Subject: Sorter for 300 mm wafers, two pods

Hello,

We run a 300 mm wafer line and want a stand-alone sorter. It takes wafers from one closed front-opening pod, reads the marks on their front and back, and puts them into any slot of a second pod. We move wafers by hand today, and lose some to scratches and mix-ups. We need 40 machines a year for our sites.

Pods hold 25 wafers and weigh up to 9 kg. They are set down 900 mm above the floor, 505 mm apart, to SEMI E15.1, E57 and E62; wafers follow SEMI M1. We need 200 wafers an hour with reading, each placed within 0.2 mm. Wherever a wafer rests in the machine, at most 10 mm² of its back may be touched, and never its front. The air round the wafers must be ISO class 1. Surfaces are wiped with alcohol and water.

Floor space is 1,400 mm wide and 1,300 mm deep, floor fixings included. Our staff must be able to wheel the machine in through a door 1,250 mm wide and 2,300 mm high. It may weigh 550 kg without pods. Each bay has 110 V, 60 Hz, single phase, 15 A, and compressed air at 5 bar in 6 mm tube.

Operators work on the pod side and on the opposite side, and need a screen, a keyboard and an emergency stop on both. Opening a service door must stop the motion but not the clean air. Technicians must reach the handling mechanism and the electrics from the side opposite the pods.

The builder is an equipment maker with its own machining, sheet metal, welding and assembly. Its regular suppliers cover castings, forgings, mouldings, formed plastics, extrusions, technical ceramics, gears, springs, printed parts, coatings, circuit boards and motion components.

Regards,
Equipment Engineering

**Design reasoning**

**What the wafers and the building ask**

The 25 wafers of a pod lie 44 to 284 above its seat, so 944 to 1,184 above the floor. At 10 pitch and 0.775 thick, 9.2 is free between them. 200 an hour leaves 18 s a wafer. I allot 7 s to each of two transfers and 3 s to alignment.

**Reaching two pods from one place**

1. *One fixed robot, no track.* A track under the robot would add an axis and a source of dust. The column stands 35 off the cabinet's middle. To enter the farther pod squarely, the wrist must stand 287.5 across and 216 forward of it: √(287.5² + 216²) = 360. Two links of 200 reach 400; two of 170 would not get there.

2. *A driven wrist.* An arm that only extends radially needs one motor fewer. It would enter that pod askew by atan(287.5/506) = 30°, so the wrist has its own servo.

3. *Reducers without backlash.* In the farther pod the wafer is 582 from the shoulder, so 0.2 mm is 1.2 arcminutes there. Shoulder and elbow have strain wave reducers and steel-cord belts. The wrist's hollow actuator sits on its axis, without a belt.

4. *Lift of 270.* The pads travel from 933 to 1,203, which covers all slots with room to pass under the lowest wafer. A 16 x 5 ball screw drives a carriage on two rails. Such a screw runs back under load, so the motor has a spring brake.

5. *The aligner goes inside.* A bay for it beside the ports would add at least a wafer's 300 to the 1,100 cabinet, and with 154 for the floor brackets miss the 1,400 of floor. It stands behind the console, where the wafer's edge reaches between the posts. Two readers see both faces.

**Touching almost nothing**

6. *Alumina fork, 2.2 thick.* Over its edge fences it is 3.45, which leaves 5.8 between wafers. It is 220 wide. Alumina is about five times as stiff as aluminium.

7. *Three PEEK pads.* Each touches on a land 1.6 across: 3 x π x 0.8² = 6.0 mm². The chuck has the same three. Friction carries the wafer at 0.25 g at most. Four fences, 0.75 clear of a centred wafer, catch it in a hard stop.

**Opening a pod without letting dust in**

8. *The door goes back 45, then down 360.* Sideways needs no brake, but the openings are only 505 − 372 = 133 apart, and a door 368 wide would cover its neighbour. Lowered, the door and its folded mapping fingers lie more than 70 under the lowest wafer. The lift drives run behind a cover with an exhaust fan.

9. *One motor turns both keys.* A slotted rod swings two levers of 30 through 90°. Each key needs 1.7 N m: 1.7/0.0212 = 80 N at either end of the turn, so 160 N for both. The screw gives 240 N.

10. *A beam guards the mapping.* The fingers swing out only if no wafer protrudes into a light beam across the opening.

**A cabinet that is clean, stiff and movable**

11. *Bolted aluminium profile, closed and smooth.* Slotted profile is quicker to build on, but its grooves hold dust and wiping fluid. A welded steel frame would need its port faces machined after welding. The two ports' openings span 877. Posts 920 apart and 90 wide give the 1,100.

12. *Steel under the robot.* Two 40 x 50 bearers span 560. With 45 kg at mid-span they sag 221 x 560³/(48 x 210,000 x 417,000) = 0.01 mm.

13. *Feet to stand on, castors to roll on.* The wheels hang 5 clear once the machine is level. Floor brackets slide on afterwards, so they don't count at the door.

14. *Air from above.* The filter's open face is 0.92 x 0.43 m; at 0.45 m/s it passes 0.18 m³/s. Two fans push air through it, and it leaves by slotted decks.

**Power, stops and access**

15. *Two contactors.* The stop buttons drop the main one. The door switches drop only the drives' one, so the filter's two fans run on. Contactors cut no compressed air, so a dump valve that either safety relay drops vents the pod locks and mapping fingers. The cups that hold the pod's door are fed ahead of it.

16. *Electrics on a drawer.* It pulls out 380 on the service side, and blind-mate couplers part as it moves. The drives' contactor and its relay face the front over the power supplies, on a leaf of the divider 177 deep in the bay, and so come 380 − 177 = 203 outside. Behind the other switchgear's plate they would still stand 52 to 152 inside. The doors above the drawer open on the robot.

**Making 40 a year**

- Frame: 6063 profile, sawn, drilled, tapped and anodised. Screws go into its cores and webs, so webs are thickened where pivots and ports are fixed.
- Ports, robot and aligner: mostly 6061, milled from plate and anodised. Faces that must agree are cut in one set-up.
- Panels, plates and covers: laser-cut and mostly folded. DC01 is powder-coated; 304 is passivated.
- Hood: folded sheets welded to the fan plate, then coated.
- Pins, shafts and keys: turned stainless steel.
- Console shell: 3 mm ABS, pressure-formed. Injection moulding needs a large steel tool for 40 shells. Forming needs one hollow tool, and 1.5° of draft outside and 5° in the small wells.
- Fork: cut from alumina tape, fired, then ground on both faces.

**Bought**

Servos, steppers, guides, screws, bearings, belts, air actuators, filters, fans, sensors, readers, screens, computer, UPS, amplifiers, safety relays, couplers, feet and castors.

**Assembly**

1. Bolt the frame; fit feet, castors and drawer slides.
2. Lower in the bulkhead and partition.
3. Build the robot on the bench, lower it in from above and level it on its jack screws.
4. Slide in the decks; mount the aligner.
5. Build each port complete, then bolt it on over its dowels.
6. Hang the doors; fit drawer and bay panel.
7. Add filter, hood, fascia, inlets and side panels.
8. On site: level, slide on the brackets, anchor, take off the outriggers, teach, test.

**Check against the brief**

The lift drive's new cover and the outriggers called for below aren't in the model that follows yet, and both hold up its release.

- Pods at 900, 505 apart, with the standards' pins and keys: met.
- 9 kg pod: met. Undocked, it loads the port with 88 N x 0.24 m = 21 N m, taken by a 15 mm shelf on two gussets. Even without them the shelf, 320 wide beside its notch, would bear 21,000/(320 x 15²/6) = 1.8 N/mm², of 6061's 240.
- 200 wafers an hour: to be tested; the allotment is 17 s of 18. The second left over gives 25 s per 25 wafers for docking, opening and mapping both pods, and both marks must be read within the aligner's 3 s.
- Placing within 0.2 mm: to be tested.
- Contact: met, 6.0 mm² on fork and on chuck, and none on the front.
- ISO class 1: to be tested.
- Wiping: met on metal and coated faces; the ABS console, the polycarbonate window, the keyboards and the screens are to be tested with your alcohol.
- Floor space: met, 1,254 x 1,159 over brackets and controls, and 1,297 deep with the service side's keyboard swung out.
- Door: met for size, 1,106 wide over screw heads and 2,020 high; missed for wheeling the machine in, as the first weak spot shows.
- Mass: met at the specified 470 kg; to be weighed.
- Supply: 900 W/110 V = 8.2 A of 15 running, met if the power factor is above 8.2/15 = 0.55; that and the peaks are to be tested. Air at 5 bar through a 6 mm fitting: met.
- Screen, keyboard and stop on both sides: all fitted, but over the pods the keyboard lies 1,445 and the screen's middle 1,755 above the floor, which is high. Please tell us whether your operators can work there; if not, both must come lower, on an arm beside the ports. Until then this is open.
- Doors stop the motion, not the clean air: met for the robot, the aligner and the ports' motors as far as their current is cut, but shoulder, elbow and wrist have no brake, so how far the arm coasts has to be measured; to be tested for the pod locks and mapping fingers, which work on compressed air. Their 0.65 and 0.12 N m at 5 bar fall to 0 once the dump valve has vented them, and as they turn about upright axes their weight adds none; the venting has to be timed with a finger in mid-swing.
- Access from the service side: met for the arm and the aligner; missed for the robot's lift drive, whose cover comes off only once the arm or the walls round it are out. Below the deck its front and both sides must come off into the drawer's bay, as the belt and the motor's screws are reached from the sides; the reach has to be tried, and the seams tested for dust. For the electrics to be tested, as five plugs are pulled by hand first.

**Weak spots, accepted but for the first and the last**

- The ports hang out beyond the wheels. On its castors the machine tips at about 10° (estimate), and if only two wheels touch, each carries 470/2 = 235 kg. Castors for 200 would fall 35 short; these are rated 300, which leaves 65 for sills. It must be rolled on level floor. Wheeled outriggers under the ports must stay on until the machine is anchored; their reach has to be worked out from its weighed centre of gravity.
- The drawer's plate sags about 1.3 under its units, of the 4 it has over the sill.
- A deck gives 4 to 8 under a hand's 100 N.
- In the cabinet only the controller keeps the arm to its taught lanes, which pass other parts by as little as 8. Before release its limits must be worked out so that a straying arm stops within that gap, and every lane tried slowly.

design.py (build123d, millimetres) builds the pieces and their assembly, and ends with product, the parts list, where each made piece names the folder of its shop programs. Its other words: bodies: what moves as one, the first standing still; joins: how the copies of a body hold; joints: a tree, each at 0 in the pose drawn; stops: copies that meet at the end of a range; loops: pins that close a linkage; couples: gears, screws, belts and cables; followers: pushed along until they touch; springs: their two ends; cables: drawn only; order: each copy with the way it comes from, and how far; show: about six seconds of the product at work; stands: false if it is held, hung or bolted down; mounted: what a wall, door or bench holds; yearly: how many are made in a year; spec: the ratings, loads, sizes and flows of such a product; drives: what moves each axis; tools: tool points with their payload. Part 1 of 10:

FILE: design.py
"""Two-port sorter for 300 mm wafers: filtered cabinet, two load ports, a four-axis robot and an aligner."""

from functools import cache
from itertools import accumulate
from math import acos, asin, atan2, cos, degrees, hypot, pi, radians, sin, sqrt, tan
from typing import NamedTuple

from build123d import *


# Each module has its own datum. The cabinet's: x across the service face from its middle, y from that face to the ports, z up from the floor.
CABINET = Rot(0, 0, 90)
X, Y, Z = Vector(1, 0, 0), Vector(0, 1, 0), Vector(0, 0, 1)
ORIGIN = Vector(0, 0, 0)
SIDES = (-1, 1)
HANDS = dict(zip(SIDES, ("left", "right")))
CUT = Mode.SUBTRACT

# ---- Screws
PITCH = {2.5: 0.45, 3: 0.5, 4: 0.7, 5: 0.8, 6: 1, 8: 1.25, 12: 1.75, 16: 2}
CLEARANCE_D = {2.5: 2.9, 3: 3.4, 4: 4.5, 5: 5.5, 6: 6.6, 8: 9}
HEAD_D = {2.5: 4.5, 3: 5.5, 4: 7, 5: 8.5, 6: 10, 8: 13}
KEY_AF = {2.5: 2, 3: 2.5, 4: 3, 5: 4, 6: 5, 8: 6}
NUT_CHAMFER, COUNTERSINK = 30, 2.24
KEYS = {10: (3, 1.2), 12: (4, 1.5)}  # DIN 6885, by the shaft's size: width, and height above the shaft
DOWEL, DOWEL_SUNK, DOWEL_HOLE_DEPTH = (6, 20), 12, 15  # ISO 2338: two in the frame locate each module, one in a hole and one in a slot
DOWEL_FLOAT = 1.5
CLOSE_IN = 0.05  # a plastic bush is reamed wider by what its press fit closes it


class Screws(NamedTuple):
    """A pattern of like screws: grip is the thickness that they clamp, out the way their heads look, at the points under the heads."""

    kind: str
    d: float
    length: float
    grip: float
    out: Vector
    at: list

    def moved(self, *places):
        """The pattern repeated at places that are turned alike."""
        return self._replace(out=way_in(places[0], self.out), at=[point_in(place, p) for place in places for p in self.at])

    def deep(self):
        """The pattern that a unit is tapped for if it goes on thinner walls too."""
        return self._replace(length=self.length + 2)


def core_d(d):
    return round(d - PITCH[d], 1)


def sink_d(screws):
    return HEAD_D[screws.d] + (1 if screws.kind == "Cap" else 2)


def point_in(frame, point):
    return (frame * Pos(Vector(point))).position


def way_in(frame, way):
    return point_in(frame, way) - frame.position


def facing(at, way, x_way=None):
    """The place at a point whose z runs along way."""
    return Location(Plane(Vector(at), x_way or (Y if abs(way.X) > 0.7 else X), way))


def grid(xs, ys, zs):
    """Every point with one of xs, one of ys and one of zs; a single number stands for itself."""
    xs, ys, zs = (v if isinstance(v, (tuple, list)) else [v] for v in (xs, ys, zs))
    return [(x, y, z) for x in xs for y in ys for z in zs]


def about(half, middle=0):
    return middle - half, middle + half


def row(first, step, count):
    return [first + step * k for k in range(count)]


def ring(d, count, z, start=0):
    return [(d / 2 * cos(radians(a)), d / 2 * sin(radians(a)), z) for a in row(start, 360 / count, count)]


def grown(span, by):
    return span[0] - by, span[1] + by


def mid(span):
    return (span[0] + span[1]) / 2


# ---- Frame: smooth aluminium profile on a 45 grid, joined by M8 screws into its cores
WIDTH, DEPTH, OVERALL_DEPTH, OVERALL_HEIGHT = 1100, 650, 1153, 2020
CELL, PROFILE_WALL, PROFILE_WEB, HEAVY_WEB, PROFILE_R, VOID_R, CORE_D = 45, 3, 8, 16, 2, 1, 6.8  # inside of the profile
SIDE_X = WIDTH / 2
INNER_X = SIDE_X - 2 * CELL
OUTER_CORE_X, INNER_CORE_X = SIDE_X - CELL / 2, INNER_X + CELL / 2
NEAR_Y, FAR_Y = CELL / 2, DEPTH - CELL / 2
SIDE_SPAN = (CELL, DEPTH - CELL)
FRAME_Z, FASCIA_TOP = (60, 1660), 1995
SILL_Z, BASE_BEAM_Z, MID_BEAM_Z, MID_RAIL_Z, HEADER_Z = (60, 150), (90, 180), (570, 660), (800, 845), (1330, 1420)
TOP_BEAM_Z, TOP_RAIL_Z, FASCIA_RAIL_Z = (FRAME_Z[1] - 2 * CELL, FRAME_Z[1]), (FRAME_Z[1] - CELL, FRAME_Z[1]), (FASCIA_TOP - CELL, FASCIA_TOP)
SPARE_HOLE_Z = 1307.5
BEARER_X, BEARER_W, BEARER_Z, BEARER_SCREW_GAP = (-72, 142), 40, (100, 150), 17.5
JOINT_FLOOR, CAP_D, CAP_BORE, CAP_STEM_D = 7, 17, 14, 14.2
SEAT_LAND = (16, 8)  # wide and deep, where a post's webs meet its wall: each M8 head bears all round, tightened to 15 N m
POST_CAP_T, POST_CAP_PEG = 3, 8
OTHER_SIDE = Pos(0, DEPTH, 0) * Rot(0, 0, 180)
FOOT_AT, FOOT_D, FOOT_THREAD, FOOT_HEIGHT = grid(CELL - SIDE_X, about(237, DEPTH / 2), 0), 70, 16, 105
FOOT_PLATE_Z, FOOT_HOLE_D, FOOT_HOLE_DEPTH = (BASE_BEAM_Z[0] - 15, BASE_BEAM_Z[0]), 17.5, 40
FOOT_PLATE_SCREWS = Screws("Cap", 6, 20, 8, -Z, grid(about(CELL / 2), 0, BASE_BEAM_Z[0] - 8))
FOOT_PLATE_X, FOOT_PLATE_Y, FOOT_SHOULDER = (-33, 108), about(33), 50
CASTOR_HOLES, CASTOR_WHEEL_D, CASTOR_HEIGHT, CASTOR_TRAIL, CASTOR_STEM = grid(88, about(16), FOOT_PLATE_Z[0]), 50, 70, 18, 20  # each castor takes the hole nearer its sill
BRACKET_W, BRACKET_T, BRACKET_R, BRACKET_TOE, ANCHOR_OUT = 60, 6, 8, 122, 92


def cores(span):
    return row(span[0] + CELL / 2, CELL, round((span[1] - span[0]) / CELL))


def cross_screws(side, y, *spans):
    """Through a post into the ends of the beams that cross the cabinet."""
    return Screws("Cap", 8, 25, JOINT_FLOOR, X * side, grid(side * (INNER_X + JOINT_FLOOR), y, [z for span in spans for z in cores(span)]))


def end_screws(y, zs):
    return [cross_screws(side, y, zs) for side in SIDES]


def depth_screws(end, spots):
    """Through a post or sill into the ends of the beams that run from the service face (end -1) to the ports (end 1)."""
    return Screws("Cap", 8, 25, JOINT_FLOOR, Y * end, [(x, SIDE_SPAN[end > 0] + end * JOINT_FLOOR, z) for x, z in spots])


def side_cores(side):
    return [(side * OUTER_CORE_X, z) for span in (BASE_BEAM_Z, MID_BEAM_Z, TOP_BEAM_Z) for z in cores(span)] + [(side * INNER_CORE_X, z) for z in cores(BASE_BEAM_Z)]


SERVICE_BEAMS, PORT_BEAMS = (SILL_Z, MID_RAIL_Z, TOP_BEAM_Z), (SILL_Z, HEADER_Z, TOP_RAIL_Z, FASCIA_RAIL_Z)
BEARER_ENDS = [(x, cores(SILL_Z)[1]) for middle in BEARER_X for x in about(BEARER_SCREW_GAP / 2, middle)]

# ---- Panels; the cut edges of all sheet metal are broken 0.3 before it is coated, and drawn square
PANEL_T, PANEL_GAP, PANEL_FLANGE, LOWER_PANEL_SUNK = 2, 0.5, 14, 2
UPPER_PANEL_Z, LOWER_PANEL_Z = (MID_BEAM_Z[1], TOP_BEAM_Z[0]), (BASE_BEAM_Z[1], MID_BEAM_Z[0])
UPPER_BLOCK_Z, LOWER_BLOCK_Z = row(750, 365, 3), about(95, mid(LOWER_PANEL_Z))
BLOCK_W, BLOCK_H, PANEL_SCREW_EDGE = 20, 22, 13
BLOCK_FACES = (CELL / 2 - PANEL_T, CELL / 2 - PANEL_T - LOWER_PANEL_SUNK)  # one end for flush panels, the other for sunk ones
BLOCK_SCREW = Screws("Cap", 5, 25, 15, Z, [(0, 0, 15)])
PANEL_SCREW_Y = grown(SIDE_SPAN, -PANEL_SCREW_EDGE)
UPPER_PANEL_SCREWS = Screws("Button", 5, 10, PANEL_T, -X, grid(-SIDE_X, PANEL_SCREW_Y, UPPER_BLOCK_Z))
LOWER_PANEL_SCREWS = Screws("Button", 5, 10, PANEL_T, -X, grid(LOWER_PANEL_SUNK - SIDE_X, PANEL_SCREW_Y, LOWER_BLOCK_Z))


def block_places(side, end):
    return [facing((side * OUTER_CORE_X, SIDE_SPAN[end > 0], z), Y * -end, X * (side * flush)) for flush, zs in ((1, UPPER_BLOCK_Z), (-1, LOWER_BLOCK_Z)) for z in zs]


# ---- Walls round the electrical bay
BULKHEAD_Y, BULKHEAD_Z, BULKHEAD_FLANGE_Y = 70, (MID_BEAM_Z[0] - PANEL_T, MID_RAIL_Z[0] + PANEL_T), 12
BULKHEAD_SCREWS = {s: Screws("Button", 5, 10, PANEL_T, X * -s, grid(s * (INNER_X - PANEL_T), NEAR_Y, (612, 700))) for s in SIDES}
LEDGE_Y = 96  # the bulkhead's lower edge is folded back under the decks
CATCH_Z, CATCH_SIZE = 772, (20, 30, 30)
CATCH_SCREWS = {s: Screws("Cap", 5, 25, 15, X * -s, [(s * (INNER_X - 15), NEAR_Y, CATCH_Z)]) for s in SIDES}
PARTITION_Y = 546
PARTITION_SCREWS = Screws("Button", 5, 10, PANEL_T, Z, grid(BEARER_X, PARTITION_Y + 18, BEARER_Z[1] + PANEL_T))
DECK_Z, DECK_Y, DECK_SLOT, DECK_PITCH = (BULKHEAD_Z[0], MID_BEAM_Z[0]), (BULKHEAD_Y + 2 * PANEL_T + PANEL_GAP, PARTITION_Y + PANEL_T), (8, 90), (22, 110)
DECK_SCREWS = Screws("Button", 5, 10, PANEL_T, -Z, grid(-OUTER_CORE_X, about(190, DEPTH / 2), DECK_Z[0]))
DECK_EDGE_SCREWS = {s: Screws("Button", 4, 6, PANEL_T, Z, grid((s * 180, s * 420), PARTITION_Y - 12, DECK_Z[1])) for s in SIDES}
DECK_LIP, LEDGE_SCREWS = 20, {s: Screws("Button", 4, 6, PANEL_T, Z, [(mid(BEARER_X) + s * 70, LEDGE_Y - 12, DECK_Z[1])]) for s in SIDES}
DRIP_X, DRIP_Y, DRIP_Z, DRIP_RIM, DRIP_LEG_W = (151, 492), (92, 542), 530, 12, 40
DRIP_SCREW = Screws("Button", 4, 6, PANEL_T, Z, [(DRIP_X[0] + 10, DEPTH / 2, DECK_Z[1])])
DRIP_BEAM_SCREWS = DECK_SCREWS._replace(length=12, grip=2 * PANEL_T).moved(OTHER_SIDE * Pos(0, 0, -PANEL_T))

# ---- What the other modules are screwed to the frame with
PORT_PITCH, PORT_W, PORT_PLATE_T, PORT_PLATE_Z = 505, 470, 15, (66, 1386)  # SEMI E15.1, E63
PORT_PLACES = [Pos(x, DEPTH, 0) for x in about(PORT_PITCH / 2)]
PORT_SCREWS = Screws("Cap", 8, 20, 7, Y, grid(about(180), 7, (cores(SILL_Z)[0], cores(HEADER_Z)[0])))
PORT_DOWELS = [facing((0, 0, cores(span)[0]), Y) for span in (SILL_Z, HEADER_Z)]
SILL_DOWELS, HEADER_DOWELS = ([port * dowel for port in PORT_PLACES] for dowel in PORT_DOWELS)
FILLER_SCREWS = Screws("Button", 5, 10, PANEL_T, Y, grid(0, DEPTH + PANEL_T, (cores(SILL_Z)[1], cores(HEADER_Z)[0])))
FASCIA_Z = (PORT_PLATE_Z[1] + 1, FASCIA_TOP)
FASCIA_SCREWS = Screws("Button", 5, 10, PANEL_T, Y, grid(row(-405, 405, 3), DEPTH + PANEL_T, (cores(HEADER_Z)[1], mid(TOP_RAIL_Z), mid(FASCIA_RAIL_Z))))
SEAT_T, SEAT_LAP, BAND_T = 3, 16, 2
BAND_FOOT_Z = FRAME_Z[1] + SEAT_T
HOOD_DEPTH = DEPTH - CELL - 2
HOOD = Pos(0, HOOD_DEPTH / 2, 0)
HALF_TURNS = (Location(), Rot(0, 0, 180))
LONG_BAND_SCREWS = Screws("Button", 5, 16, BAND_T + SEAT_T, Z, grid(row(-380, 380, 3), NEAR_Y - HOOD_DEPTH / 2, BAND_FOOT_Z + BAND_T))
SHORT_BAND_SCREWS = Screws("Button", 5, 16, BAND_T + SEAT_T, Z, grid(-OUTER_CORE_X, about(200), BAND_FOOT_Z + BAND_T))
PIVOT_X, PIVOT_Y, PIVOT_THREAD, PIVOT_GRIP, PIVOT_HEAD_D, PIVOT_RIB = 438, 15, 6, 18, 9, 15
PIVOT_FACES = ((MID_RAIL_Z[1], Z), (TOP_BEAM_Z[0], -Z))  # where each pin leaves the frame, and its way
JAMB_SCREWS = Screws("Button", 4, 10, PANEL_T, Y, grid((70, 370), CELL + PANEL_T, (mid(MID_RAIL_Z), cores(TOP_BEAM_Z)[0])))
MULLION_SCREWS = Screws("Button", 5, 10, 3, Y, grid(about(12), CELL + 3, (mid(MID_RAIL_Z), cores(TOP_BEAM_Z)[0])))
CONNECTOR_PLATE_SCREWS = Screws("Button", 4, 10, PANEL_T, -Z, grid((-385, -251), NEAR_Y, MID_RAIL_Z[0] - PANEL_T))
SLIDE_SCREWS = Screws("Button", 5, 10, 2, X, grid(2 - INNER_X, row(DEPTH / 2 - 180, 180, 3), cores(BASE_BEAM_Z)[1]))
ALIGNER_AT, MAST_T, MAST_OUT = (-345, 230), 12, 22  # its mast stands out over the mid beam, so that the wrist passes the chuck on its way into the near port
MAST_FOOT_SCREWS = Screws("Cap", 6, 25, MAST_T, X, grid(CELL - SIDE_X + MAST_T, (ALIGNER_AT[1] - 40, ALIGNER_AT[1] + 80), cores(MID_BEAM_Z)))


# ---- Fan filter unit, about the middle of the hood; insets count from its outer faces
HOOD_Y = HOOD_DEPTH / 2
BAND_KNEE_Z, BAND_TOP_Z, BAND_LEAN, BAND_FOOT, BAND_SHELF = 1695, 1784, 17, 33, 42
CORNER_SEAM, CORNER_SIZE = 28, 42
CORNER_SCREW_IN, CORNER_SCREW_Z = 35, (1678, 1738)
HOOD_T, LIP_IN, LIP_DROP, EAVE_IN, HOOD_KNEE_Z, HOOD_TOP_Z = 1.5, 15, 8, 38, 1930, 1962
COLLAR_IN_X, COLLAR_IN_Y = 146, 58
THUMB_IN, THUMB_X, THUMB_Y, THUMB_D, THUMB_LENGTH = 26, row(-345, 345, 3), about(167), 4, 8
THUMB_AT = [*grid(THUMB_X, about(HOOD_Y - THUMB_IN), BAND_TOP_Z + HOOD_T), *grid(about(SIDE_X - THUMB_IN), (*THUMB_Y, *about(HOOD_Y - THUMB_IN)), BAND_TOP_Z + HOOD_T)]
THUMB_SCREWS = Screws("Thumb", THUMB_D, THUMB_LENGTH, HOOD_T, Z, THUMB_AT)
HANDLE_SPAN, HANDLE_RISE, HANDLE_D, HANDLE_Y, HANDLE_UP = 110, 39, 12, about(152), 86
HIP_WAY = Vector(COLLAR_IN_X - EAVE_IN, 0, HOOD_KNEE_Z - BAND_TOP_Z).normalized()
HIP_OUT = HIP_WAY.cross(Y)
HIP = facing((EAVE_IN - SIDE_X, 0, BAND_TOP_Z), HIP_OUT, Y)
HANDLE_PLACES = [HIP * Pos(along, -HANDLE_UP, HOOD_T) for along in HANDLE_Y]
HANDLE_SCREWS = Screws("Button", 5, 10, HOOD_T, -Z, grid(about(HANDLE_SPAN / 2), 0, -HOOD_T))
FILTER_X, FILTER_Y, FILTER_H, FILTER_RIM, GASKET_T, GASKET_FREE = about(480), about(235), 90, 20, 4, 6
OVERPRESSURE = 5e-5  # bar, in the clean space
CLAMP_PLACES = [turn * Pos(x, FILTER_Y[0], BAND_FOOT_Z) for turn in HALF_TURNS for x in about(310)]
CLAMP_SCREWS = Screws("Button", 4, 6, BAND_T, Z, [(0, -16, BAND_T)])
FAN_PLATE_Z = (1935, 1937)
FAN_PLACES, FAN_D, FAN_INLET_D, FAN_H, FAN_BLADES = [Pos(x, 0, FAN_PLATE_Z[0]) for x in about(200)], 225, 150, 125, 7
FAN_SCREWS = Screws("Button", 4, 10, 6, -Z, ring(290, 4, -6, 45))
PREFILTER_X, PREFILTER_Y, PREFILTER_H, PREFILTER_FLOAT = about(398), about(238), 20, 1  # its frame is slotted for both screws
PREFILTER_SCREWS = Screws("Button", 4, 25, PREFILTER_H, Z, grid(grown(PREFILTER_X, -10), 0, FAN_PLATE_Z[1] + PREFILTER_H))


def band_inset(z):
    return max(0, z - BAND_KNEE_Z) * BAND_LEAN / (BAND_TOP_Z - BAND_KNEE_Z)


def corner_screws(out):
    """Through both ends of the band panel that looks along out (-X or -Y) into the corner pieces."""
    face, end, along = (SIDE_X, HOOD_Y, Y) if out == -X else (HOOD_Y, SIDE_X, X)
    leaning = (out * (BAND_TOP_Z - BAND_KNEE_Z) + Z * BAND_LEAN).normalized()
    return [Screws("Button", 3, 8, BAND_T, way, [out * (face - band_inset(z)) + along * u + Z * z for u in about(end - CORNER_SCREW_IN)]) for z, way in zip(CORNER_SCREW_Z, (out, leaning))]


# ---- Bought motion parts
BEARING_608, BEARING_6201, BEARING_6805, BEARING_6812 = (8, 22, 7), (12, 32, 10), (25, 37, 7), (60, 78, 10)
RAIL_W, RAIL_H, RAIL_PITCH, RAIL_END, SHORT_RAIL, LONG_RAIL = 15, 12.5, 60, 10, 140, 440  # size 15 profile guide
GUIDE_W, GUIDE_L, GUIDE_H, GUIDE_HOLES, GUIDE_THREAD = 34, 57, 24, 26, 5
GUIDE_BODY_L, GUIDE_LOW, WIPER_T, NIPPLE_Z = 40, 4.5, 2, 18.5
BELT_PITCH, BELT_W, BELT_T, PULLEY_W, PULLEY_FLANGE = 5, 10, 1.5, 13, 0.7  # AT5 toothed belts with steel cords
TOOTH_W, TOOTH_H, TOOTH_FLANK, PITCH_LINE = 2.6, 1.2, 25, 0.6
TAKE_UP = 1.5  # each belt's motor slides so far either way in slots; its screws stand clear of pulley and belt, and are tightened with the belt taut
SET_SCREW_LENGTH, SHAFT_FLAT, BOND = 6, 0.5, 0.03
STUD = Screws("Set", 4, 6, 0, Z, [(0, 0, 0)])  # end stops, home switches and cable clamps stand on it
STOP_D, STOP_H, STOP_OFF, OVERTRAVEL = 8, 16, 12.5, 1
HOME_SIZE, HOME_GAP, HOME_LEAD_Z = 10, 1.5, 4
GLAND_THREAD, GLAND_PITCH, GLAND_Z, BUNDLE_D, CLAMP_OFF = 20, 1.5, (-10, 18), 15, 10


class Motor(NamedTuple):
    """A motor whose shaft runs along +z from its face: across and long, pilot, shaft, and its flange's screws (size, circle)."""

    across: float
    long: float
    pilot: float
    shaft_d: float
    shaft_length: float
    screw_d: float
    circle: float
    square: bool = True
    count: int = 4
    flange: float = 0  # the thickness of a square flange on a round motor

    def screws(self, grip):
        length = next(n for n in (6, 8, 10, 12, 16, 20, 25) if n >= grip + 1.3 * self.screw_d)
        return Screws("Cap", self.screw_d, length, grip, Z, ring(self.circle, self.count, grip, 45))

    def taps(self):
        return Screws("Cap", self.screw_d, 2.2 * self.screw_d, 0, Z, ring(self.circle, self.count, 0, 45))


class Belt(NamedTuple):
    """The teeth of its two pulleys, and its stock length."""

    pinion: int
    wheel: int
    length: float

    def centres(self):
        """How far apart the pulleys stand when it is taut."""
        step, free = (self.wheel - self.pinion) * BELT_PITCH / (2 * pi), self.length - (self.wheel + self.pinion) * BELT_PITCH / 2
        apart = free / 2
        for _ in range(5):
            lean = asin(step / apart)
            apart = (free / 2 - lean * step) / cos(lean)
        return round(apart, 2)


LIFT_BELT, SHOULDER_BELT, ELBOW_BELT = Belt(24, 24, 390), Belt(24, 60, 390), Belt(19, 38, 545)


def rail_screws(length):
    return Screws("Cap", 4, 16, 8, Z, grid(row(RAIL_END, RAIL_PITCH, (length - 2 * RAIL_END) // RAIL_PITCH + 1), 0, 8))


def guide_screws(grip):
    return Screws("Cap", 4, grip + GUIDE_THREAD, grip, Z, grid(about(GUIDE_HOLES / 2), about(GUIDE_HOLES / 2), GUIDE_H + grip))


GUIDE_SCREWS, LONG_GUIDE_SCREWS = guide_screws(7), guide_screws(20)


def pulley_d(teeth):
    """Over the teeth; the belt's cords run outside it."""
    return teeth * BELT_PITCH / pi - 2 * PITCH_LINE


def set_screw(shaft_d, z, d=4, length=SET_SCREW_LENGTH):
    """A set screw that comes in from +x and bears on the shaft's flat."""
    return Screws("Set", d, length, 0, X, [(shaft_d / 2 - SHAFT_FLAT + length, 0, z)])


def end_stops(rail, first, last, side):
    """Two places beside a rail, just beyond a block whose middle runs from first to last."""
    return [rail * Pos(along, side * STOP_OFF, 0) for along in grown((first, last), GUIDE_L / 2 + OVERTRAVEL + STOP_D / 2)]


# ---- Robot, about its column's axis at the floor; what rides on the lift is drawn at its lowest
ROBOT_AT = (mid(BEARER_X), 325)
ROBOT = Pos(*ROBOT_AT, 0)
LIFT_STROKE, LIFT_NOW = 270, 34
ROBOT_FOOT_Y, ROBOT_FOOT_Z = (-140, 150), (BEARER_Z[1], 170)
COLUMN_X, COLUMN_Y, COLUMN_R, JACKET_T = 108, (-118, 110), 30, 1.5
SPINE_Y, COLUMN_TOP_Z = (90, COLUMN_Y[1]), (780, 795)
ROBOT_SCREW_X = about(99)
ROBOT_SCREWS = Screws("Cap", 8, 25, 11, Z, grid(ROBOT_SCREW_X, (-128, 135), ROBOT_FOOT_Z[0] + 11))
ROBOT_DOWELS = [Pos(x, y, ROBOT_FOOT_Z[0]) for x, y in zip(ROBOT_SCREW_X, (-80, 70))]
JACK_SCREWS = Screws("Set", 6, 16, 0, Z, grid(about(102), (-115, 121), ROBOT_FOOT_Z[0] + 16))  # they level the fork to the pods before the foot is screwed down
COLUMN_FAN_AT, COLUMN_FAN_HOLE = (0, -81, ROBOT_FOOT_Z[0]), 70  # it draws air in at the quill's gap, and blows the drives' dust to the floor
ROBOT_ON_BEARERS = [Pos(-x, 0, 0) * ROBOT for x in BEARER_X]
BEARER_DOWELS = [robot * dowel for robot, dowel in zip(ROBOT_ON_BEARERS, ROBOT_DOWELS)]
SPINE_FOOT_SCREWS = Screws("Cap", 8, 25, 11, -Z, grid(row(-85, 85, 3), mid(SPINE_Y), ROBOT_FOOT_Z[1] - 11))
SPINE_TOP_SCREWS = Screws("Cap", 6, 20, 8, Z, grid(about(85), mid(SPINE_Y), COLUMN_TOP_Z[0] + 8))
ROBOT_EYE_BOLTS = Screws("Eye", 8, 30, 15, Z, grid(about(45), mid(SPINE_Y), COLUMN_TOP_Z[1]))  # put in only for lifting
JACKET_SCREWS = [Screws("Button", 4, 10, JACKET_T, X * s, grid(s * (COLUMN_X + JACKET_T), mid(SPINE_Y), (260, 700))) for s in SIDES]
COLUMN_RAILS = [facing((x, SPINE_Y[0], 338), -Y, Z) for x in about(60)]
COLUMN_GUIDES_AT = (68, 134)
COLUMN_GUIDES = [rail * Pos(along, 0, 0) for rail in COLUMN_RAILS for along in COLUMN_GUIDES_AT]
COLUMN_STOPS = end_stops(COLUMN_RAILS[1], COLUMN_GUIDES_AT[0], COLUMN_GUIDES_AT[1] + LIFT_STROKE, 1)
SPINE_LANE, KEY_HOLE_D = -93, 12
SPINE_GLAND, SPINE_CLAMP = facing((SPINE_LANE, SPINE_Y[1], 500), Y), facing((SPINE_LANE, SPINE_Y[0], 455), -Y, Z)
BALL_SCREW_X, BALL_SCREW_D, BALL_SCREW_LEAD = -78, 16, 5
# The screw's lower bearing is fixed by a lock nut and a cap; the upper one slides in its bore against a wave spring
SCREW_END_D, SCREW_NUT, SCREW_THREAD_Z, SCREW_THREAD_PITCH = 10, (21, 6), (195, 203), 1
FLOAT_SPRING = (26, 31.5, 2)  # bore, outside, fitted height
BALL_NUT = (BALL_SCREW_D, 28, 32, 48, 10, 38, 5, 4)  # bore, body across and long, flange across and thick, the screws' circle, size and number
BRIDGE_X, BRIDGE_Y, BRIDGE_Z, BRIDGE_LEG = (-102, 95), about(44), (198, 212), 12
BRIDGE_SCREWS = Screws("Cap", 5, 25, 15, Z, grid((-92, -5), about(BRIDGE_Y[1] - BRIDGE_LEG / 2), ROBOT_FOOT_Z[1] + 15))
BEARING_CAP_SCREWS, SHOULDER_6201 = Screws("Button", 4, 10, 2, Z, grid(BALL_SCREW_X, about(23), BRIDGE_Z[1] + 2)), 26
LIFT_MOTOR, LIFT_MOTOR_GRIP, LIFT_MOTOR_X, LIFT_PULLEY_Z = Motor(60, 118, 50, 12, 32, 5, 70), 8, BALL_SCREW_X + LIFT_BELT.centres(), 181
LIFT_KEY_Z = (LIFT_PULLEY_Z + 1, LIFT_PULLEY_Z + PULLEY_W)
LIFT_MOTOR_PLACE = facing((LIFT_MOTOR_X, 0, BRIDGE_Z[1]), -Z)
CARRIAGE_Z, CARRIAGE_BACK_Y, CARRIAGE_BACK_TOP = (365, 380), (SPINE_Y[0] - GUIDE_H - 12, SPINE_Y[0] - GUIDE_H), 505
CARRIAGE_SCREWS = Screws("Cap", 6, 20, 6, Y, grid((*about(38), *about(82)), CARRIAGE_BACK_Y[0] + 6, mid(CARRIAGE_Z)))
CARRIAGE_BACK_LOW, CABLE_BRACKET_T, CARRIAGE_CLAMP = CARRIAGE_Z[0] - 3, 3, facing((CLAMP_OFF, 0, 308), -X, Z)
CABLE_BRACKET_SCREWS = Screws("Button", 4, 10, CABLE_BRACKET_T, -Z, grid((-18, -4), mid(CARRIAGE_BACK_Y), CARRIAGE_BACK_LOW - CABLE_BRACKET_T))
QUILL_D, QUILL_BORE, QUILL_Z = 100, 72, (CARRIAGE_Z[1], 798)
QUILL_SCREWS = Screws("Cap", 5, 20, 9, -Z, ring(89, 4, CARRIAGE_Z[1] - 9, 45))
SHOULDER_MOTOR, SHOULDER_MOTOR_GRIP, SHOULDER_MOTOR_Y, SHOULDER_PULLEY_Z = Motor(52, 122, 24, 12, 31, 4, 60), 10, -SHOULDER_BELT.centres(), 350
SHOULDER_MOTOR_PLACE = facing((0, SHOULDER_MOTOR_Y, CARRIAGE_Z[1]), -Z)
ARM_Z, SHOULDER_FLANGE_D, SHOULDER_BORE, SHOULDER_SEAT_D, SHOULDER_THREAD_PITCH = 810, 88, 50, 57, 1.5
PINCH_HUB_D, PINCH_HUB_H, PINCH_SLIT = 82, 14, 1.5
PINCH_SCREW = Screws("Cap", 5, 20, 10, Y, [(SHOULDER_SEAT_D / 2 + 6, 10 - PINCH_SLIT / 2, -PINCH_HUB_H / 2)])  # tightened to 7 N m, the hub holds 100 N m
SHOULDER_RELIEF_Z, SHOULDER_END_Z = grown(QUILL_Z, -12), SHOULDER_PULLEY_Z - PINCH_HUB_H

# ---- Arm links and the aligner's body: tubs about their near axis; a belt drives the elbow, and a flat actuator is the joint of the wrist and of the chuck
LINK, LINK_H, LINK_FLOOR, LINK_LID_T, LINK_STEP = 200, 51, 8, 3, 56
SHOULDER_R, ELBOW_R, WRIST_R = 54, 45, 38
JOINT_BEARING_Z, JOINT_BOSS_D, JOINT_FLANGE_D, JOINT_BORE, JOINT_END, JOINT_THREAD_PITCH, SHOULDER_6805 = (10, 25), 48, 50, 14, 3, 1, 34
JOINT_LIP, JOINT_SPACER_Z = 2, (JOINT_BEARING_Z[0] + BEARING_6805[2], JOINT_BEARING_Z[1])
JOINT_LEAD_IN, INNER_SPACER_BORE, INNER_SPACER_D = (BEARING_6805[1] + 0.3, 1), BEARING_6805[0] + 0.1, 28.5
JOINT_PULLEY_Z = JOINT_BEARING_Z[1] + BEARING_6805[2]
JOINT_FLAT_Z = (JOINT_PULLEY_Z + 3, JOINT_PULLEY_Z + PULLEY_W - 2)
JOINT_SCREWS = Screws("Cap", 4, 10, 3.5, Z, ring(38, 4, 3.5, 45))
SHOULDER_SCREWS = Screws("Cap", 4, 16, LINK_FLOOR, Z, ring(76, 6, LINK_FLOOR))
ELBOW_MOTOR, ELBOW_MOTOR_X, ELBOW_MOTOR_Z, ELBOW_BOSS = Motor(40, 105, 16, 10, 24, 3, 46, False, flange=10), LINK - ELBOW_BELT.centres(), 22, (66, 27)
ELBOW_ROTOR_PLACE, ELBOW_MOTOR_GRIP, ELBOW_POCKET_D = Pos(ELBOW_MOTOR_X, 0, ELBOW_MOTOR_Z), ELBOW_BOSS[1] - ELBOW_MOTOR_Z, 58
ELBOW_TURN = Rot(0, 0, 45)  # no screw lies under the belt, and the wrist's leads rise along a side of the flange
ELBOW_MOTOR_PLACE = ELBOW_ROTOR_PLACE * ELBOW_TURN
FLAT_MOTOR_D, FLAT_MOTOR_FLANGE, FLAT_MOTOR_Z, FLAT_MOTOR_FLOOR, LEAD_WAY = 48, 50, (-25, 18), 3, (16, 34)  # the lead's way: wide, and long from the axis
FLAT_MOTOR_SCREWS = Screws("Cap", 3, 16, 10, Z, ring(58, 4, 10, 45))
OUTPUT_D, OUTPUT_BORE, OUTPUT_Z = 34, 6.5, (8, LINK_STEP - JOINT_PULLEY_Z)
OUTPUT_SCREWS = Screws("Cap", 3, 10, 5, Z, ring(25, 4, 5, 45))
OUTPUT_TAPS = OUTPUT_SCREWS.moved(Pos(0, 0, OUTPUT_Z[1]))
LID_SCREW_X = (55, 145)
ARM_WAY_X, ARM_WAY_D, ELBOW_COVER_T, ELBOW_COVER_FLOOR = (30, 165), 12, 13, 2  # the wrist's leads leave the shoulder and dive under the elbow here
ARM_WAYS = [point_in(ELBOW_TURN, X * ARM_WAY_X[0]), X * ARM_WAY_X[1]]
ARM_LEAD_D, ELBOW_COIL_R, ELBOW_COIL_Z, FIBRE_COIL_R, FIBRE_TURNS = 3, 30, 13, (22, 10), 6
ELBOW_COVER_SCREWS = Screws("Cap", 3, 10, 5, -Z, grid(174, about(13), -5))


def lid_screws(near_r, far_r, length=LINK):
    return Screws("Countersunk", 3, 8, LINK_LID_T, Z, [(x, s * (near_r + (far_r - near_r) * x / length - 5), LINK_H + LINK_LID_T) for x in LID_SCREW_X for s in SIDES])


# ---- Fork, about the wrist; wafer to SEMI M1
WAFER_D, WAFER_T, WAFER_NOTCH = 300, 0.775, 1
FORK_REACH, FORK_T, FORK_W, FORK_GAP, FORK_ROOT, FORK_ROOT_W, FORK_TIP = 290, 2.2, 220, 170, (60, 110), 80, 130
PAD_H, PAD_D, PAD_STEM_D, PAD_STEM, PAD_HOLE_D = 0.5, 6, 3, 2, 3.1
WRIST_PLATE_T = 8.7
FORK_PADS = [(FORK_REACH - 120, 0), *[(FORK_REACH + 70, y) for y in about(97.5)]]
# The pads' friction carries the wafer, which the controller moves at 0.25 g at most; in a hard stop four fences keep it on the fork.
WAFER_POCKET_D, FENCE_D, FENCE_H, FENCE_ANGLES = WAFER_D + 1.5, 8, 1.25, (*about(39), *about(12, 180))
FORK_FENCES = [Pos(FORK_REACH, 0, WRIST_PLATE_T + FORK_T) * Rot(0, 0, angle) * Pos((WAFER_POCKET_D + FENCE_D) / 2, 0, 0) for angle in FENCE_ANGLES]
WAFER_SENSOR_X, WAFER_SENSOR_Y, WAFER_SENSOR_T = (134, 154), about(6), 2  # set in the blade, it looks up at the wafer's rim
WAFER_SENSOR_GAP = 0.2  # a side: the window is left as fired, and epoxy fills the gap
AMPLIFIER_PLACE, AMPLIFIER_SIZE = Pos(90, 14, LINK_FLOOR), (70, 10, 30)
FORK_SCREWS = Screws("Button", 4, 12, FORK_T + 3, Z, grid(grown(FORK_ROOT, -12), about(26), WRIST_PLATE_T + FORK_T + 3))
PAD_TOP = WRIST_PLATE_T + FORK_T + PAD_H
PAD_Z_LOWEST = ARM_Z + 2 * LINK_STEP + PAD_TOP


def arm_angles(x, y, heading):
    """Shoulder, elbow and wrist angles that bring the wafer's middle to (x, y) in the cabinet, with the fork pointing along heading."""
    u, v = x - FORK_REACH * cos(radians(heading)) - ROBOT_AT[0], y - FORK_REACH * sin(radians(heading)) - ROBOT_AT[1]
    half_fold = degrees(acos(hypot(u, v) / (2 * LINK)))
    shoulder = (degrees(atan2(v, u)) - half_fold - SHOULDER_RANGE[0]) % 360 + SHOULDER_RANGE[0]
    return shoulder, 2 * half_fold, heading - shoulder - 2 * half_fold


SHOULDER_RANGE, ELBOW_RANGE, WRIST_RANGE = (80, 400), about(160), (-385, -45)
ARM_NOW = arm_angles(*ALIGNER_AT, 180)

# ---- Aligner, about the face of its mast at the height of its body's underside
MAST_X = CELL - SIDE_X - MAST_OUT
ALIGNER_Z, CHUCK_H, CHUCK_D, CHUCK_PAD_CIRCLE = 872, 31.5, 90, 80
ALIGNER = Pos(MAST_X, ALIGNER_AT[1], ALIGNER_Z)
ALIGNER_LENGTH = ALIGNER_AT[0] - MAST_X
ALIGNER_WAFER_Z = LINK_STEP + CHUCK_H + PAD_H
MAST_STEP_Z = MID_BEAM_Z[1] - ALIGNER_Z
MAST_Y, MAST_Z, MAST_FOOT_Z = (-60, 100), (MAST_STEP_Z + 6, 250), (MAST_STEP_Z - 78, MAST_STEP_Z + 65)
MAST_SCREWS = Screws("Cap", 6, 20, 6, -X, grid(-6, grown(MAST_Y, -20), (MAST_STEP_Z + 18, MAST_STEP_Z + 54)))
ALIGNER_SCREWS = Screws("Cap", 5, 16, 7, -X, grid(-7, about(32), (12, 40)))
SENSOR_SCREWS = Screws("Cap", 4, 16, 8, -X, grid(-8, 0, about(15)))
EDGE_SENSOR_PLACE = Pos(0, 0, ALIGNER_WAFER_Z + 5)
READER_PLACES = [Pos(0, 72, ALIGNER_WAFER_Z + 100), Pos(0, 72, ALIGNER_WAFER_Z - 100) * Rot(180, 0, 0)]
MAST_CLAMP, CHUCK_LEAD_AT = facing((MAST_OUT + MAST_T, 25, -170), X, Z), (45, 0, 0)
READER_LENS_X = 56


# ---- Load port, about the middle of its plate's back at the floor, y outward
LOAD_Z, DOCK_STROKE = 900, 70  # SEMI E15.1
DOCKED_Y = PORT_PLATE_T + 166
POD_PINS, POD_PIN_D, POD_PIN_H, POD_GROOVE_APEX, PIN_SHANK_D, PRESS = [(-115, -80), (115, -80), (0, 120)], 12, 13, 14.5, 6, 0.03  # SEMI E57
DOOR_Z = LOAD_Z + 166.5  # SEMI E62, as are the keys and the door's pins
KEY_X, KEY_STEM_D, KEY_HEAD, KEY_NECK, KEY_COLLAR_D, KEY_JOURNAL_D = 129, 5, (13, 4, 3), 5, 11, 8
DOOR_PINS, DOOR_PIN_D, DOOR_PIN_PROUD, DOOR_PIN_PLAY, CUP_D, CUP_SUNK = [(-70, 105), (70, -105)], 9, 11, 0.05, 28, 3
CUP_PROUD = 1.2  # the cups' free lips meet the pod's door before the rim seal does, and draw it onto the seal
POD_DOOR, FIRST_WAFER, SLOT_PITCH, SLOTS, NEXT_SLOT = (365, 307, 14), 44, 10, 25, 23
PORT_DOOR_X, PORT_DOOR_Z, PORT_DOOR_T, DOOR_FACE_T, DOOR_RIM, DOOR_R, DOOR_GAP = about(184), about(155), 40, 10, 12, 14, 2
STAGE_X, SHELF_Z, STAGE_TOP, COVER_T = 197, (795, 810), 884, 1.5
STAGE_Y = OVERALL_DEPTH - DEPTH
PORT_EYE_BOLTS = Screws("Eye", 8, 13, 0, Z, grid(about(120), PORT_PLATE_T / 2, PORT_PLATE_Z[1]))  # DIN 580, put in only for lifting
SHELF_SCREWS = Screws("Cap", 6, 20, 8, -Y, grid(about(120), PORT_PLATE_T - 8, mid(SHELF_Z)))
GUSSET_X, GUSSET_T, GUSSET_OUT, GUSSET_DOWN = 172, 12, 150, 130
GUSSET_BACK_SCREWS = Screws("Cap", 6, 20, 8, -Y, grid(0, PORT_PLATE_T - 8, (SHELF_Z[0] - 30, SHELF_Z[0] - 100)))
GUSSET_TOP_SCREWS = Screws("Cap", 6, 20, 8, Z, grid(0, (60, 135), SHELF_Z[0] + 8))
GUSSET_PLACES = [Pos(x, 0, 0) for x in about(GUSSET_X)]
STAGE_COVER_SCREWS = [Screws("Button", 4, 10, COVER_T, X * s, grid(s * (STAGE_X + COVER_T), (100, 440), mid(SHELF_Z))) for s in SIDES]
DOCK_GUIDE_AT = 35
DOCK_RAILS = [facing((x, DOCKED_Y - DOCK_GUIDE_AT, SHELF_Z[1]), Z, Y) for x in about(80)]
DOCK_STOPS = end_stops(DOCK_RAILS[1], DOCK_GUIDE_AT, DOCK_GUIDE_AT + DOCK_STROKE, -1)
DOCK_GUIDES = [facing((x, 0, SHELF_Z[1]), Z, Y) for x in about(80)]
SADDLE_X, SADDLE_Y, DOCK_PLATE_Z = about(100), about(30), (LOAD_Z - 12, LOAD_Z)
DOCK_PLATE_SCREWS = Screws("Cap", 5, 16, 6, Z, grid(about(40), about(18), DOCK_PLATE_Z[0] + 6))
# The pod lock, about its actuator's face. Its tee rides 0.5 up onto the pod's ledge against a spring; a pull on the pod ends where its clip meets the dock plate.
LOCK_HEAD_Z, LOCK_TEE, LOCK_LAND_R, LOCK_RAMP, LOCK_BOSS_D, LOCK_STEM_D, LOCK_STEM_END, LOCK_SQUARE = (21.3, 25), (26, 8), 7.5, 10, 12, 10, 1.7, 4
LOCK_CLIP, LOCK_CLIP_Z, LOCK_CLIP_TURN, LOCK_CLIP_WAY, LOCK_LIFT = (8, 16, 1), 3.5, Rot(0, 0, 135), 13, 1  # DIN 6799: groove, outside, thickness
LOCK_SPRING, LOCK_SPRING_Z, LOCK_SPRING_BORE = (10.5, 13.5, 3), LOCK_CLIP_Z + LOCK_CLIP[2], 14
SADDLE_WAY_X, SADDLE_WAY_D, LOCK_TUBE_AT, LOCK_TUBE_HOLE, CHANNEL = 28, 24, (24, SADDLE_Y[1], 872), 12, (6, 5)
POD_SENSORS, POD_SENSOR_D, POD_SENSOR_THREAD, POD_LOCK_Y, POD_UNDERSIDE = [(-128, 0), (SADDLE_WAY_X, 128), (128, 0)], 8, 7, 55, 4
LEAD_NUT, LEAD = (8, 10.2, 10, 22, 4, 16, 3, 3), 4
DOCK_MOTOR, RETRACT_MOTOR = Motor(42, 38, 22, 8, 160, 3, 43.84), Motor(42, 38, 22, 8, 100, 3, 43.84)
MOUNT_AXIS, MOUNT_T = 36, 10
MOUNT_SCREWS = Screws("Cap", 4, 16, 8, Y, grid(about(30), 8 - MOUNT_AXIS, MOUNT_T / 2))
DOCK_MOTOR_PLACE = facing((0, DOCKED_Y + 169, SHELF_Z[1] + MOUNT_AXIS), -Y)
DOCK_NUT_PLACE = facing((0, SADDLE_Y[1], SHELF_Z[1] + MOUNT_AXIS), Y)
VANE = Motor(29, 28, 9, 4, 19, 3, 22, False, count=2)  # with its switch unit
VANE_SCREWS = VANE.screws(8)
LOCK_VANE, LOCK_PLACE = Motor(34, 34, 12, 6, 14, 3, 29, False, count=2), Pos(0, POD_LOCK_Y, DOCK_PLATE_Z[0])
LOCK_VANE_SCREWS = LOCK_VANE.screws(VANE_SCREWS.grip).moved(LOCK_PLACE)
LOCK_RECESS_RUN = way_in(LOCK_CLIP_TURN, X) * (LOCK_CLIP_WAY / 2)  # the clip slides in along it
DOOR_BACK, DOOR_DROP = 45, 360
LIFT_RAILS = [facing((x, PORT_PLATE_T, 270), Y, Z) for x in about(110)]
LIFT_GUIDE_AT, RETRACT_GUIDE_AT = 404, 85
LIFT_GUIDES = [rail * Pos(LIFT_GUIDE_AT, 0, 0) for rail in LIFT_RAILS]
LIFT_STOPS = end_stops(LIFT_RAILS[1], LIFT_GUIDE_AT - DOOR_DROP, LIFT_GUIDE_AT, 1)
SLED_X, SLED_Y, SLED_Z, SLED_T = about(128), (PORT_PLATE_T + GUIDE_H, 182), (644, 720), 12
SLED_SCREWS = Screws("Cap", 5, 16, 6, Z, grid((*about(26), *about(95)), SLED_Y[0] + SLED_T / 2, SLED_Z[1] - 6))
DOOR_LIFT_MOTOR, DOOR_LIFT_LEAD, DOOR_NUT = Motor(57, 110, 38.1, 12, 555, 5, 66.67), 10, (12, 24, 30, 42, 8, 32, 4, 4)
DOOR_LIFT_PLACE = Pos(-62, 82, SHELF_Z[0] - DOOR_LIFT_MOTOR.shaft_length)
DOOR_NUT_PLACE = Pos(DOOR_LIFT_PLACE.position.X, DOOR_LIFT_PLACE.position.Y, SLED_Z[1])
DOOR_LIFT_END = DOOR_LIFT_PLACE * Pos(0, 0, DOOR_LIFT_MOTOR.shaft_length)
LIFT_MOUNT_T, DOOR_LIFT_GRIP, SHOULDER_608, SEAT_608 = 15, 9, 18, BEARING_608[2] + 1.5  # the motor's own bearings fix the screw, so the seat has depth to spare
LIFT_MOUNT_SCREWS = Screws("Cap", 6, 20, 8, -Y, grid(about(20, DOOR_LIFT_PLACE.position.X), PORT_PLATE_T - 8, DOOR_LIFT_PLACE.position.Z + LIFT_MOUNT_T / 2))
RETRACT_RAIL = facing((0, SLED_Y[0] + 1, SLED_Z[1]), Z, Y)
RETRACT_GUIDE = RETRACT_RAIL * Pos(RETRACT_GUIDE_AT, 0, 0)
RETRACT_STOPS = end_stops(RETRACT_RAIL, RETRACT_GUIDE_AT - DOOR_BACK, RETRACT_GUIDE_AT, 1)
RETRACT_MOTOR_PLACE = facing((56, 60, SLED_Z[1] + MOUNT_AXIS), Y, -X)
DOOR_ARM_W, DOOR_ARM_Z, DOOR_ARM_END, DOOR_LUG_T = 40, (SLED_Z[1] + GUIDE_H, SLED_Z[1] + GUIDE_H + 25), 152, 14
RETRACT_NUT_PLACE = RETRACT_MOTOR_PLACE * Pos(0, 0, DOOR_ARM_END - RETRACT_MOTOR_PLACE.position.Y)
YOKE_T, YOKE_GRIP, YOKE_NECK_W, YOKE_LEG_W, YOKE_TOP = 24, 10, 80, 36, 1010
YOKE_OUTER_Z, YOKE_INNER_Z = (772, 866), (848, 902)  # where its arms leave the neck, and where they meet the legs
LID_T = 2
YOKE_FACE = PORT_PLATE_T - PORT_DOOR_T - LID_T
YOKE_ARM_SCREWS = Screws("Cap", 6, 25, YOKE_GRIP, -Y, grid(about(11), YOKE_FACE - YOKE_GRIP, mid(DOOR_ARM_Z)))
YOKE_DOOR_SCREWS = Screws("Cap", 4, 20, YOKE_GRIP + LID_T, -Y, grid(grown(PORT_DOOR_X, -DOOR_RIM / 2), YOKE_FACE - YOKE_GRIP, (YOKE_TOP - 80, YOKE_TOP - 10)))
LIFT_COVER_X, LIFT_COVER_Y, LIFT_COVER_Z = 140, 235, (100, SHELF_Z[0] - 1)
LIFT_COVER_SCREWS = Screws("Button", 4, 10, COVER_T, Y, grid(about(LIFT_COVER_X + 12), PORT_PLATE_T + COVER_T, (200, 630)))
FAN_TRAY_SCREWS = Screws("Button", 4, 10, PANEL_T, Y, grid(about(LIFT_COVER_X - 25), PORT_PLATE_T + PANEL_T, LIFT_COVER_Z[0] + 20))
EXHAUST_PLACE, EXHAUST_SIZE, EXHAUST_H, EXHAUST_BORE, EXHAUST_HUB_D, EXHAUST_BLADES = Pos(60, 110, LIFT_COVER_Z[0] + PANEL_T), 80, 25, 76, 34, 7

EXHAUST_HOLES = about(35.75)
EXHAUST_SCREWS, GRILLE_SLOT, GRILLE_PITCH = Screws("Button", 4, 10, PANEL_T, -Z, [(u, u, -PANEL_T) for u in EXHAUST_HOLES]), 5, 8
COLUMN_FAN_PLACE, COLUMN_FAN_SCREWS = Pos(Vector(COLUMN_FAN_AT) - Z * EXHAUST_H), Screws("Cap", 4, 20, 13, Z, [(u, u, EXHAUST_H + 13) for u in EXHAUST_HOLES])
# The protrusion beam crosses the opening, and is read with the door drawn back: a wafer breaks it at 21 out of its slot, and would meet the mapper's fingers at 28
BEAM_X, BEAM_SENSOR_SIZE, BEAM_LEAD_AT, BEAM_LEAD_HOLE = 15, (21, 12, 8), (16, 0, 0), 6
BEAM_POCKET = ((-8, BEAM_SENSOR_SIZE[0] + 2), about(BEAM_SENSOR_SIZE[1] / 2 + 0.05), 4.5)  # its walls aim the sensor
BEAM_SCREW = Screws("Cap", 3, 10, 4.5, Z, [(8, 0, 4.5)])
BEAM_SENSORS = [facing((BEAM_X, PORT_PLATE_T - BEAM_SENSOR_SIZE[2], DOOR_Z + side * (PORT_DOOR_Z[1] + DOOR_GAP)), Y, Z * side) for side in SIDES]
LAMP_BAR_Z = 1290
LAMP_SPIGOT_AT, LAMP_SPIGOT_D = (-90, PORT_PLATE_T, LAMP_BAR_Z), 10
LAMP_BAR_SCREWS = Screws("Cap", 4, 16, 8, Y, grid(about(110), PORT_PLATE_T + 8, LAMP_BAR_Z))
# Four lanes of cable run down the plate behind the sled, from the board on the shelf
LOOP_LANE, HOME_LANE, TRUNK_LANE, MOTOR_LANE, SHELF_NOTCH = -82, -62, -41, -27, ((-94, -20), 38)
PLATE_LANE = 197  # on the plate's back, either side of the opening
# The trunk, 37 x 0.25 mm2, plugs into a coupler on the plate's back; the hose and the lamps' lead pass a gland, and join it in its clamp
TRUNK_D, TRUNK_BUNDLE_D, TRUNK_CLAMP_OFF, HOSE_LANE = 11.5, 18, 11, TRUNK_LANE - 5.5
TRUNK_COUPLER, TRUNK_HOOD, TRUNK_HOOD_R, TRUNK_HOOD_Y, TRUNK_FLANGE = Pos(45, 0, 315), (70, 16), 6, about(34), (92, 22)
TRUNK_SCREWS = Screws("Button", 3, 8, 2, -Y, grid(about(41), -2, 0))
PORT_GLAND, SLED_GLAND = facing((HOSE_LANE, 0, 310), -Y), Pos(-100, 130, SLED_Z[1])
PLATE_CLAMPS = [facing((x, PORT_PLATE_T, 530), Y, Z) for x in (LOOP_LANE, TRUNK_LANE)]
ARM_CLAMP, SHELF_CLAMP = facing((0, 60, DOOR_ARM_Z[1]), Z, Y), facing((-48, 215, SHELF_Z[1]), Z, Y)
LIFT_HOME, RETRACT_HOME, DOCK_HOME = facing((HOME_LANE, PORT_PLATE_T, SLED_Z[1] - 6), Y, Z), Pos(38, DOOR_ARM_END - 6, SLED_Z[1]), facing((50, DOCKED_Y + SADDLE_Y[0] + 6, SHELF_Z[1]), Z, -Y)
LIFT_OPEN, RETRACT_OPEN = facing((HOME_LANE, PORT_PLATE_T, SLED_Z[0] - DOOR_DROP + 6), Y, Z), Pos(RETRACT_HOME.position.X, DOOR_ARM_END - DOOR_LUG_T - DOOR_BACK + 6, SLED_Z[1])
PCB_T, SHORT_SPACER = 1.6, 5
PORT_BOARD_PLACE, PORT_BOARD_X, PORT_BOARD_Y = Pos(-40, 92, SHELF_Z[1] + SHORT_SPACER), about(75), about(38)
PORT_BOARD_SCREWS = Screws("Button", 3, 12, PCB_T + SHORT_SPACER, Z, grid(about(50), grown(PORT_BOARD_Y, -5), PCB_T))
PORT_SOCKETS = {"trunk": (0, 7), "door": (-62, -20), "sled": (-42, -20), "lift home": (-24, -20), "lamps": (-4, -20), "lift": (18, -20), "exhaust": (34, -20),
                "dock": (62, -12), "dock home": (62, 10), "pod 1": (4, 33), "pod 2": (-8, 33), "pod 3": (-20, 33), "lock": (-34, 31)}
TRUNK_JACKS = grid(about(63.5 / 2, PORT_SOCKETS["trunk"][0]), PORT_SOCKETS["trunk"][1], PCB_T)  # D-sub 37
UNION_PLACE, UNION_SIZE = Pos(-140, 85, SHELF_Z[1]), (14, 36, 14)

# ---- Inside the port door, about the middle of its inner floor: x across, y up, z toward the cabinet
DOOR = facing((0, PORT_PLATE_T - DOOR_FACE_T, DOOR_Z), -Y)
DOOR_ROOM = PORT_DOOR_T - DOOR_FACE_T
RIM_SEAL_IN, RIM_SEAL, RIM_GROOVE = 7, (5, 2), (6, 1.45)  # from the edge to its middle; width and height
DOOR_LID_SCREWS = Screws("Button", 3, 8, LID_T, Z, grid(about(150), PORT_DOOR_Z[1] - DOOR_RIM / 2, DOOR_ROOM + LID_T) + grid(about(60), PORT_DOOR_Z[0] + DOOR_RIM / 2, DOOR_ROOM + LID_T))  # the yoke clamps its lower corners
LEVER, LEVER_HUB_D, LEVER_Z, LEVER_PIN, LEVER_ANGLE, RUNNING_PLAY = 30, 16, (7, 13), (4, 12), -135, 0.05  # each key gives the 1.7 N m of SEMI E62 at either end of its turn
KEY_PIN, KEY_PIN_PLACE = (3, 14), facing((0, 0, mid(LEVER_Z)), Y)  # across the lever
LATCH_STROKE = LEVER * sqrt(2)
LATCH_ROD_Y, LATCH_ROD_T, LATCH_ROD_END, LATCH_GUIDE_X = (-37, -14), 6, 9, about(90)
LATCH_SWITCH_X, LATCH_STUD = KEY_X + LATCH_STROKE / 2 + LATCH_ROD_END + HOME_GAP + HOME_SIZE / 2, STUD._replace(length=4.5)
LATCH_SWITCHES = [facing((side * LATCH_SWITCH_X, mid(LATCH_ROD_Y), 0), Z, X * side) for side in SIDES]  # latched, unlatched
LATCH_GUIDE_SCREWS = Screws("Cap", 3, 16, 11, Z, grid(0, grown(LATCH_ROD_Y, 5), 11))
LATCH_MOTOR, LATCH_NUT, LATCH_LEAD, LATCH_AXIS = Motor(28, 78, 22, 6, 84, 2.5, 32.53), (6, 9, 12, 20, 3, 14.5, 2.5, 3), 2, 15
LATCH_MOTOR_PLACE = facing((-76, -66, LATCH_AXIS), X, Y)
LATCH_NUT_PLACE = LATCH_MOTOR_PLACE * Pos(0, 0, 34)
LATCH_LUG_X, LATCH_LUG_Z, LATCH_ROD_Z = (LATCH_NUT_PLACE.position.X - 20, LATCH_NUT_PLACE.position.X), (2, 25), (RUNNING_PLAY, RUNNING_PLAY + LATCH_ROD_T)
LATCH_LUG_SLOT = grown(LATCH_ROD_Y, 0.1)  # the nut lines up with its screw before the lug is screwed to the rod
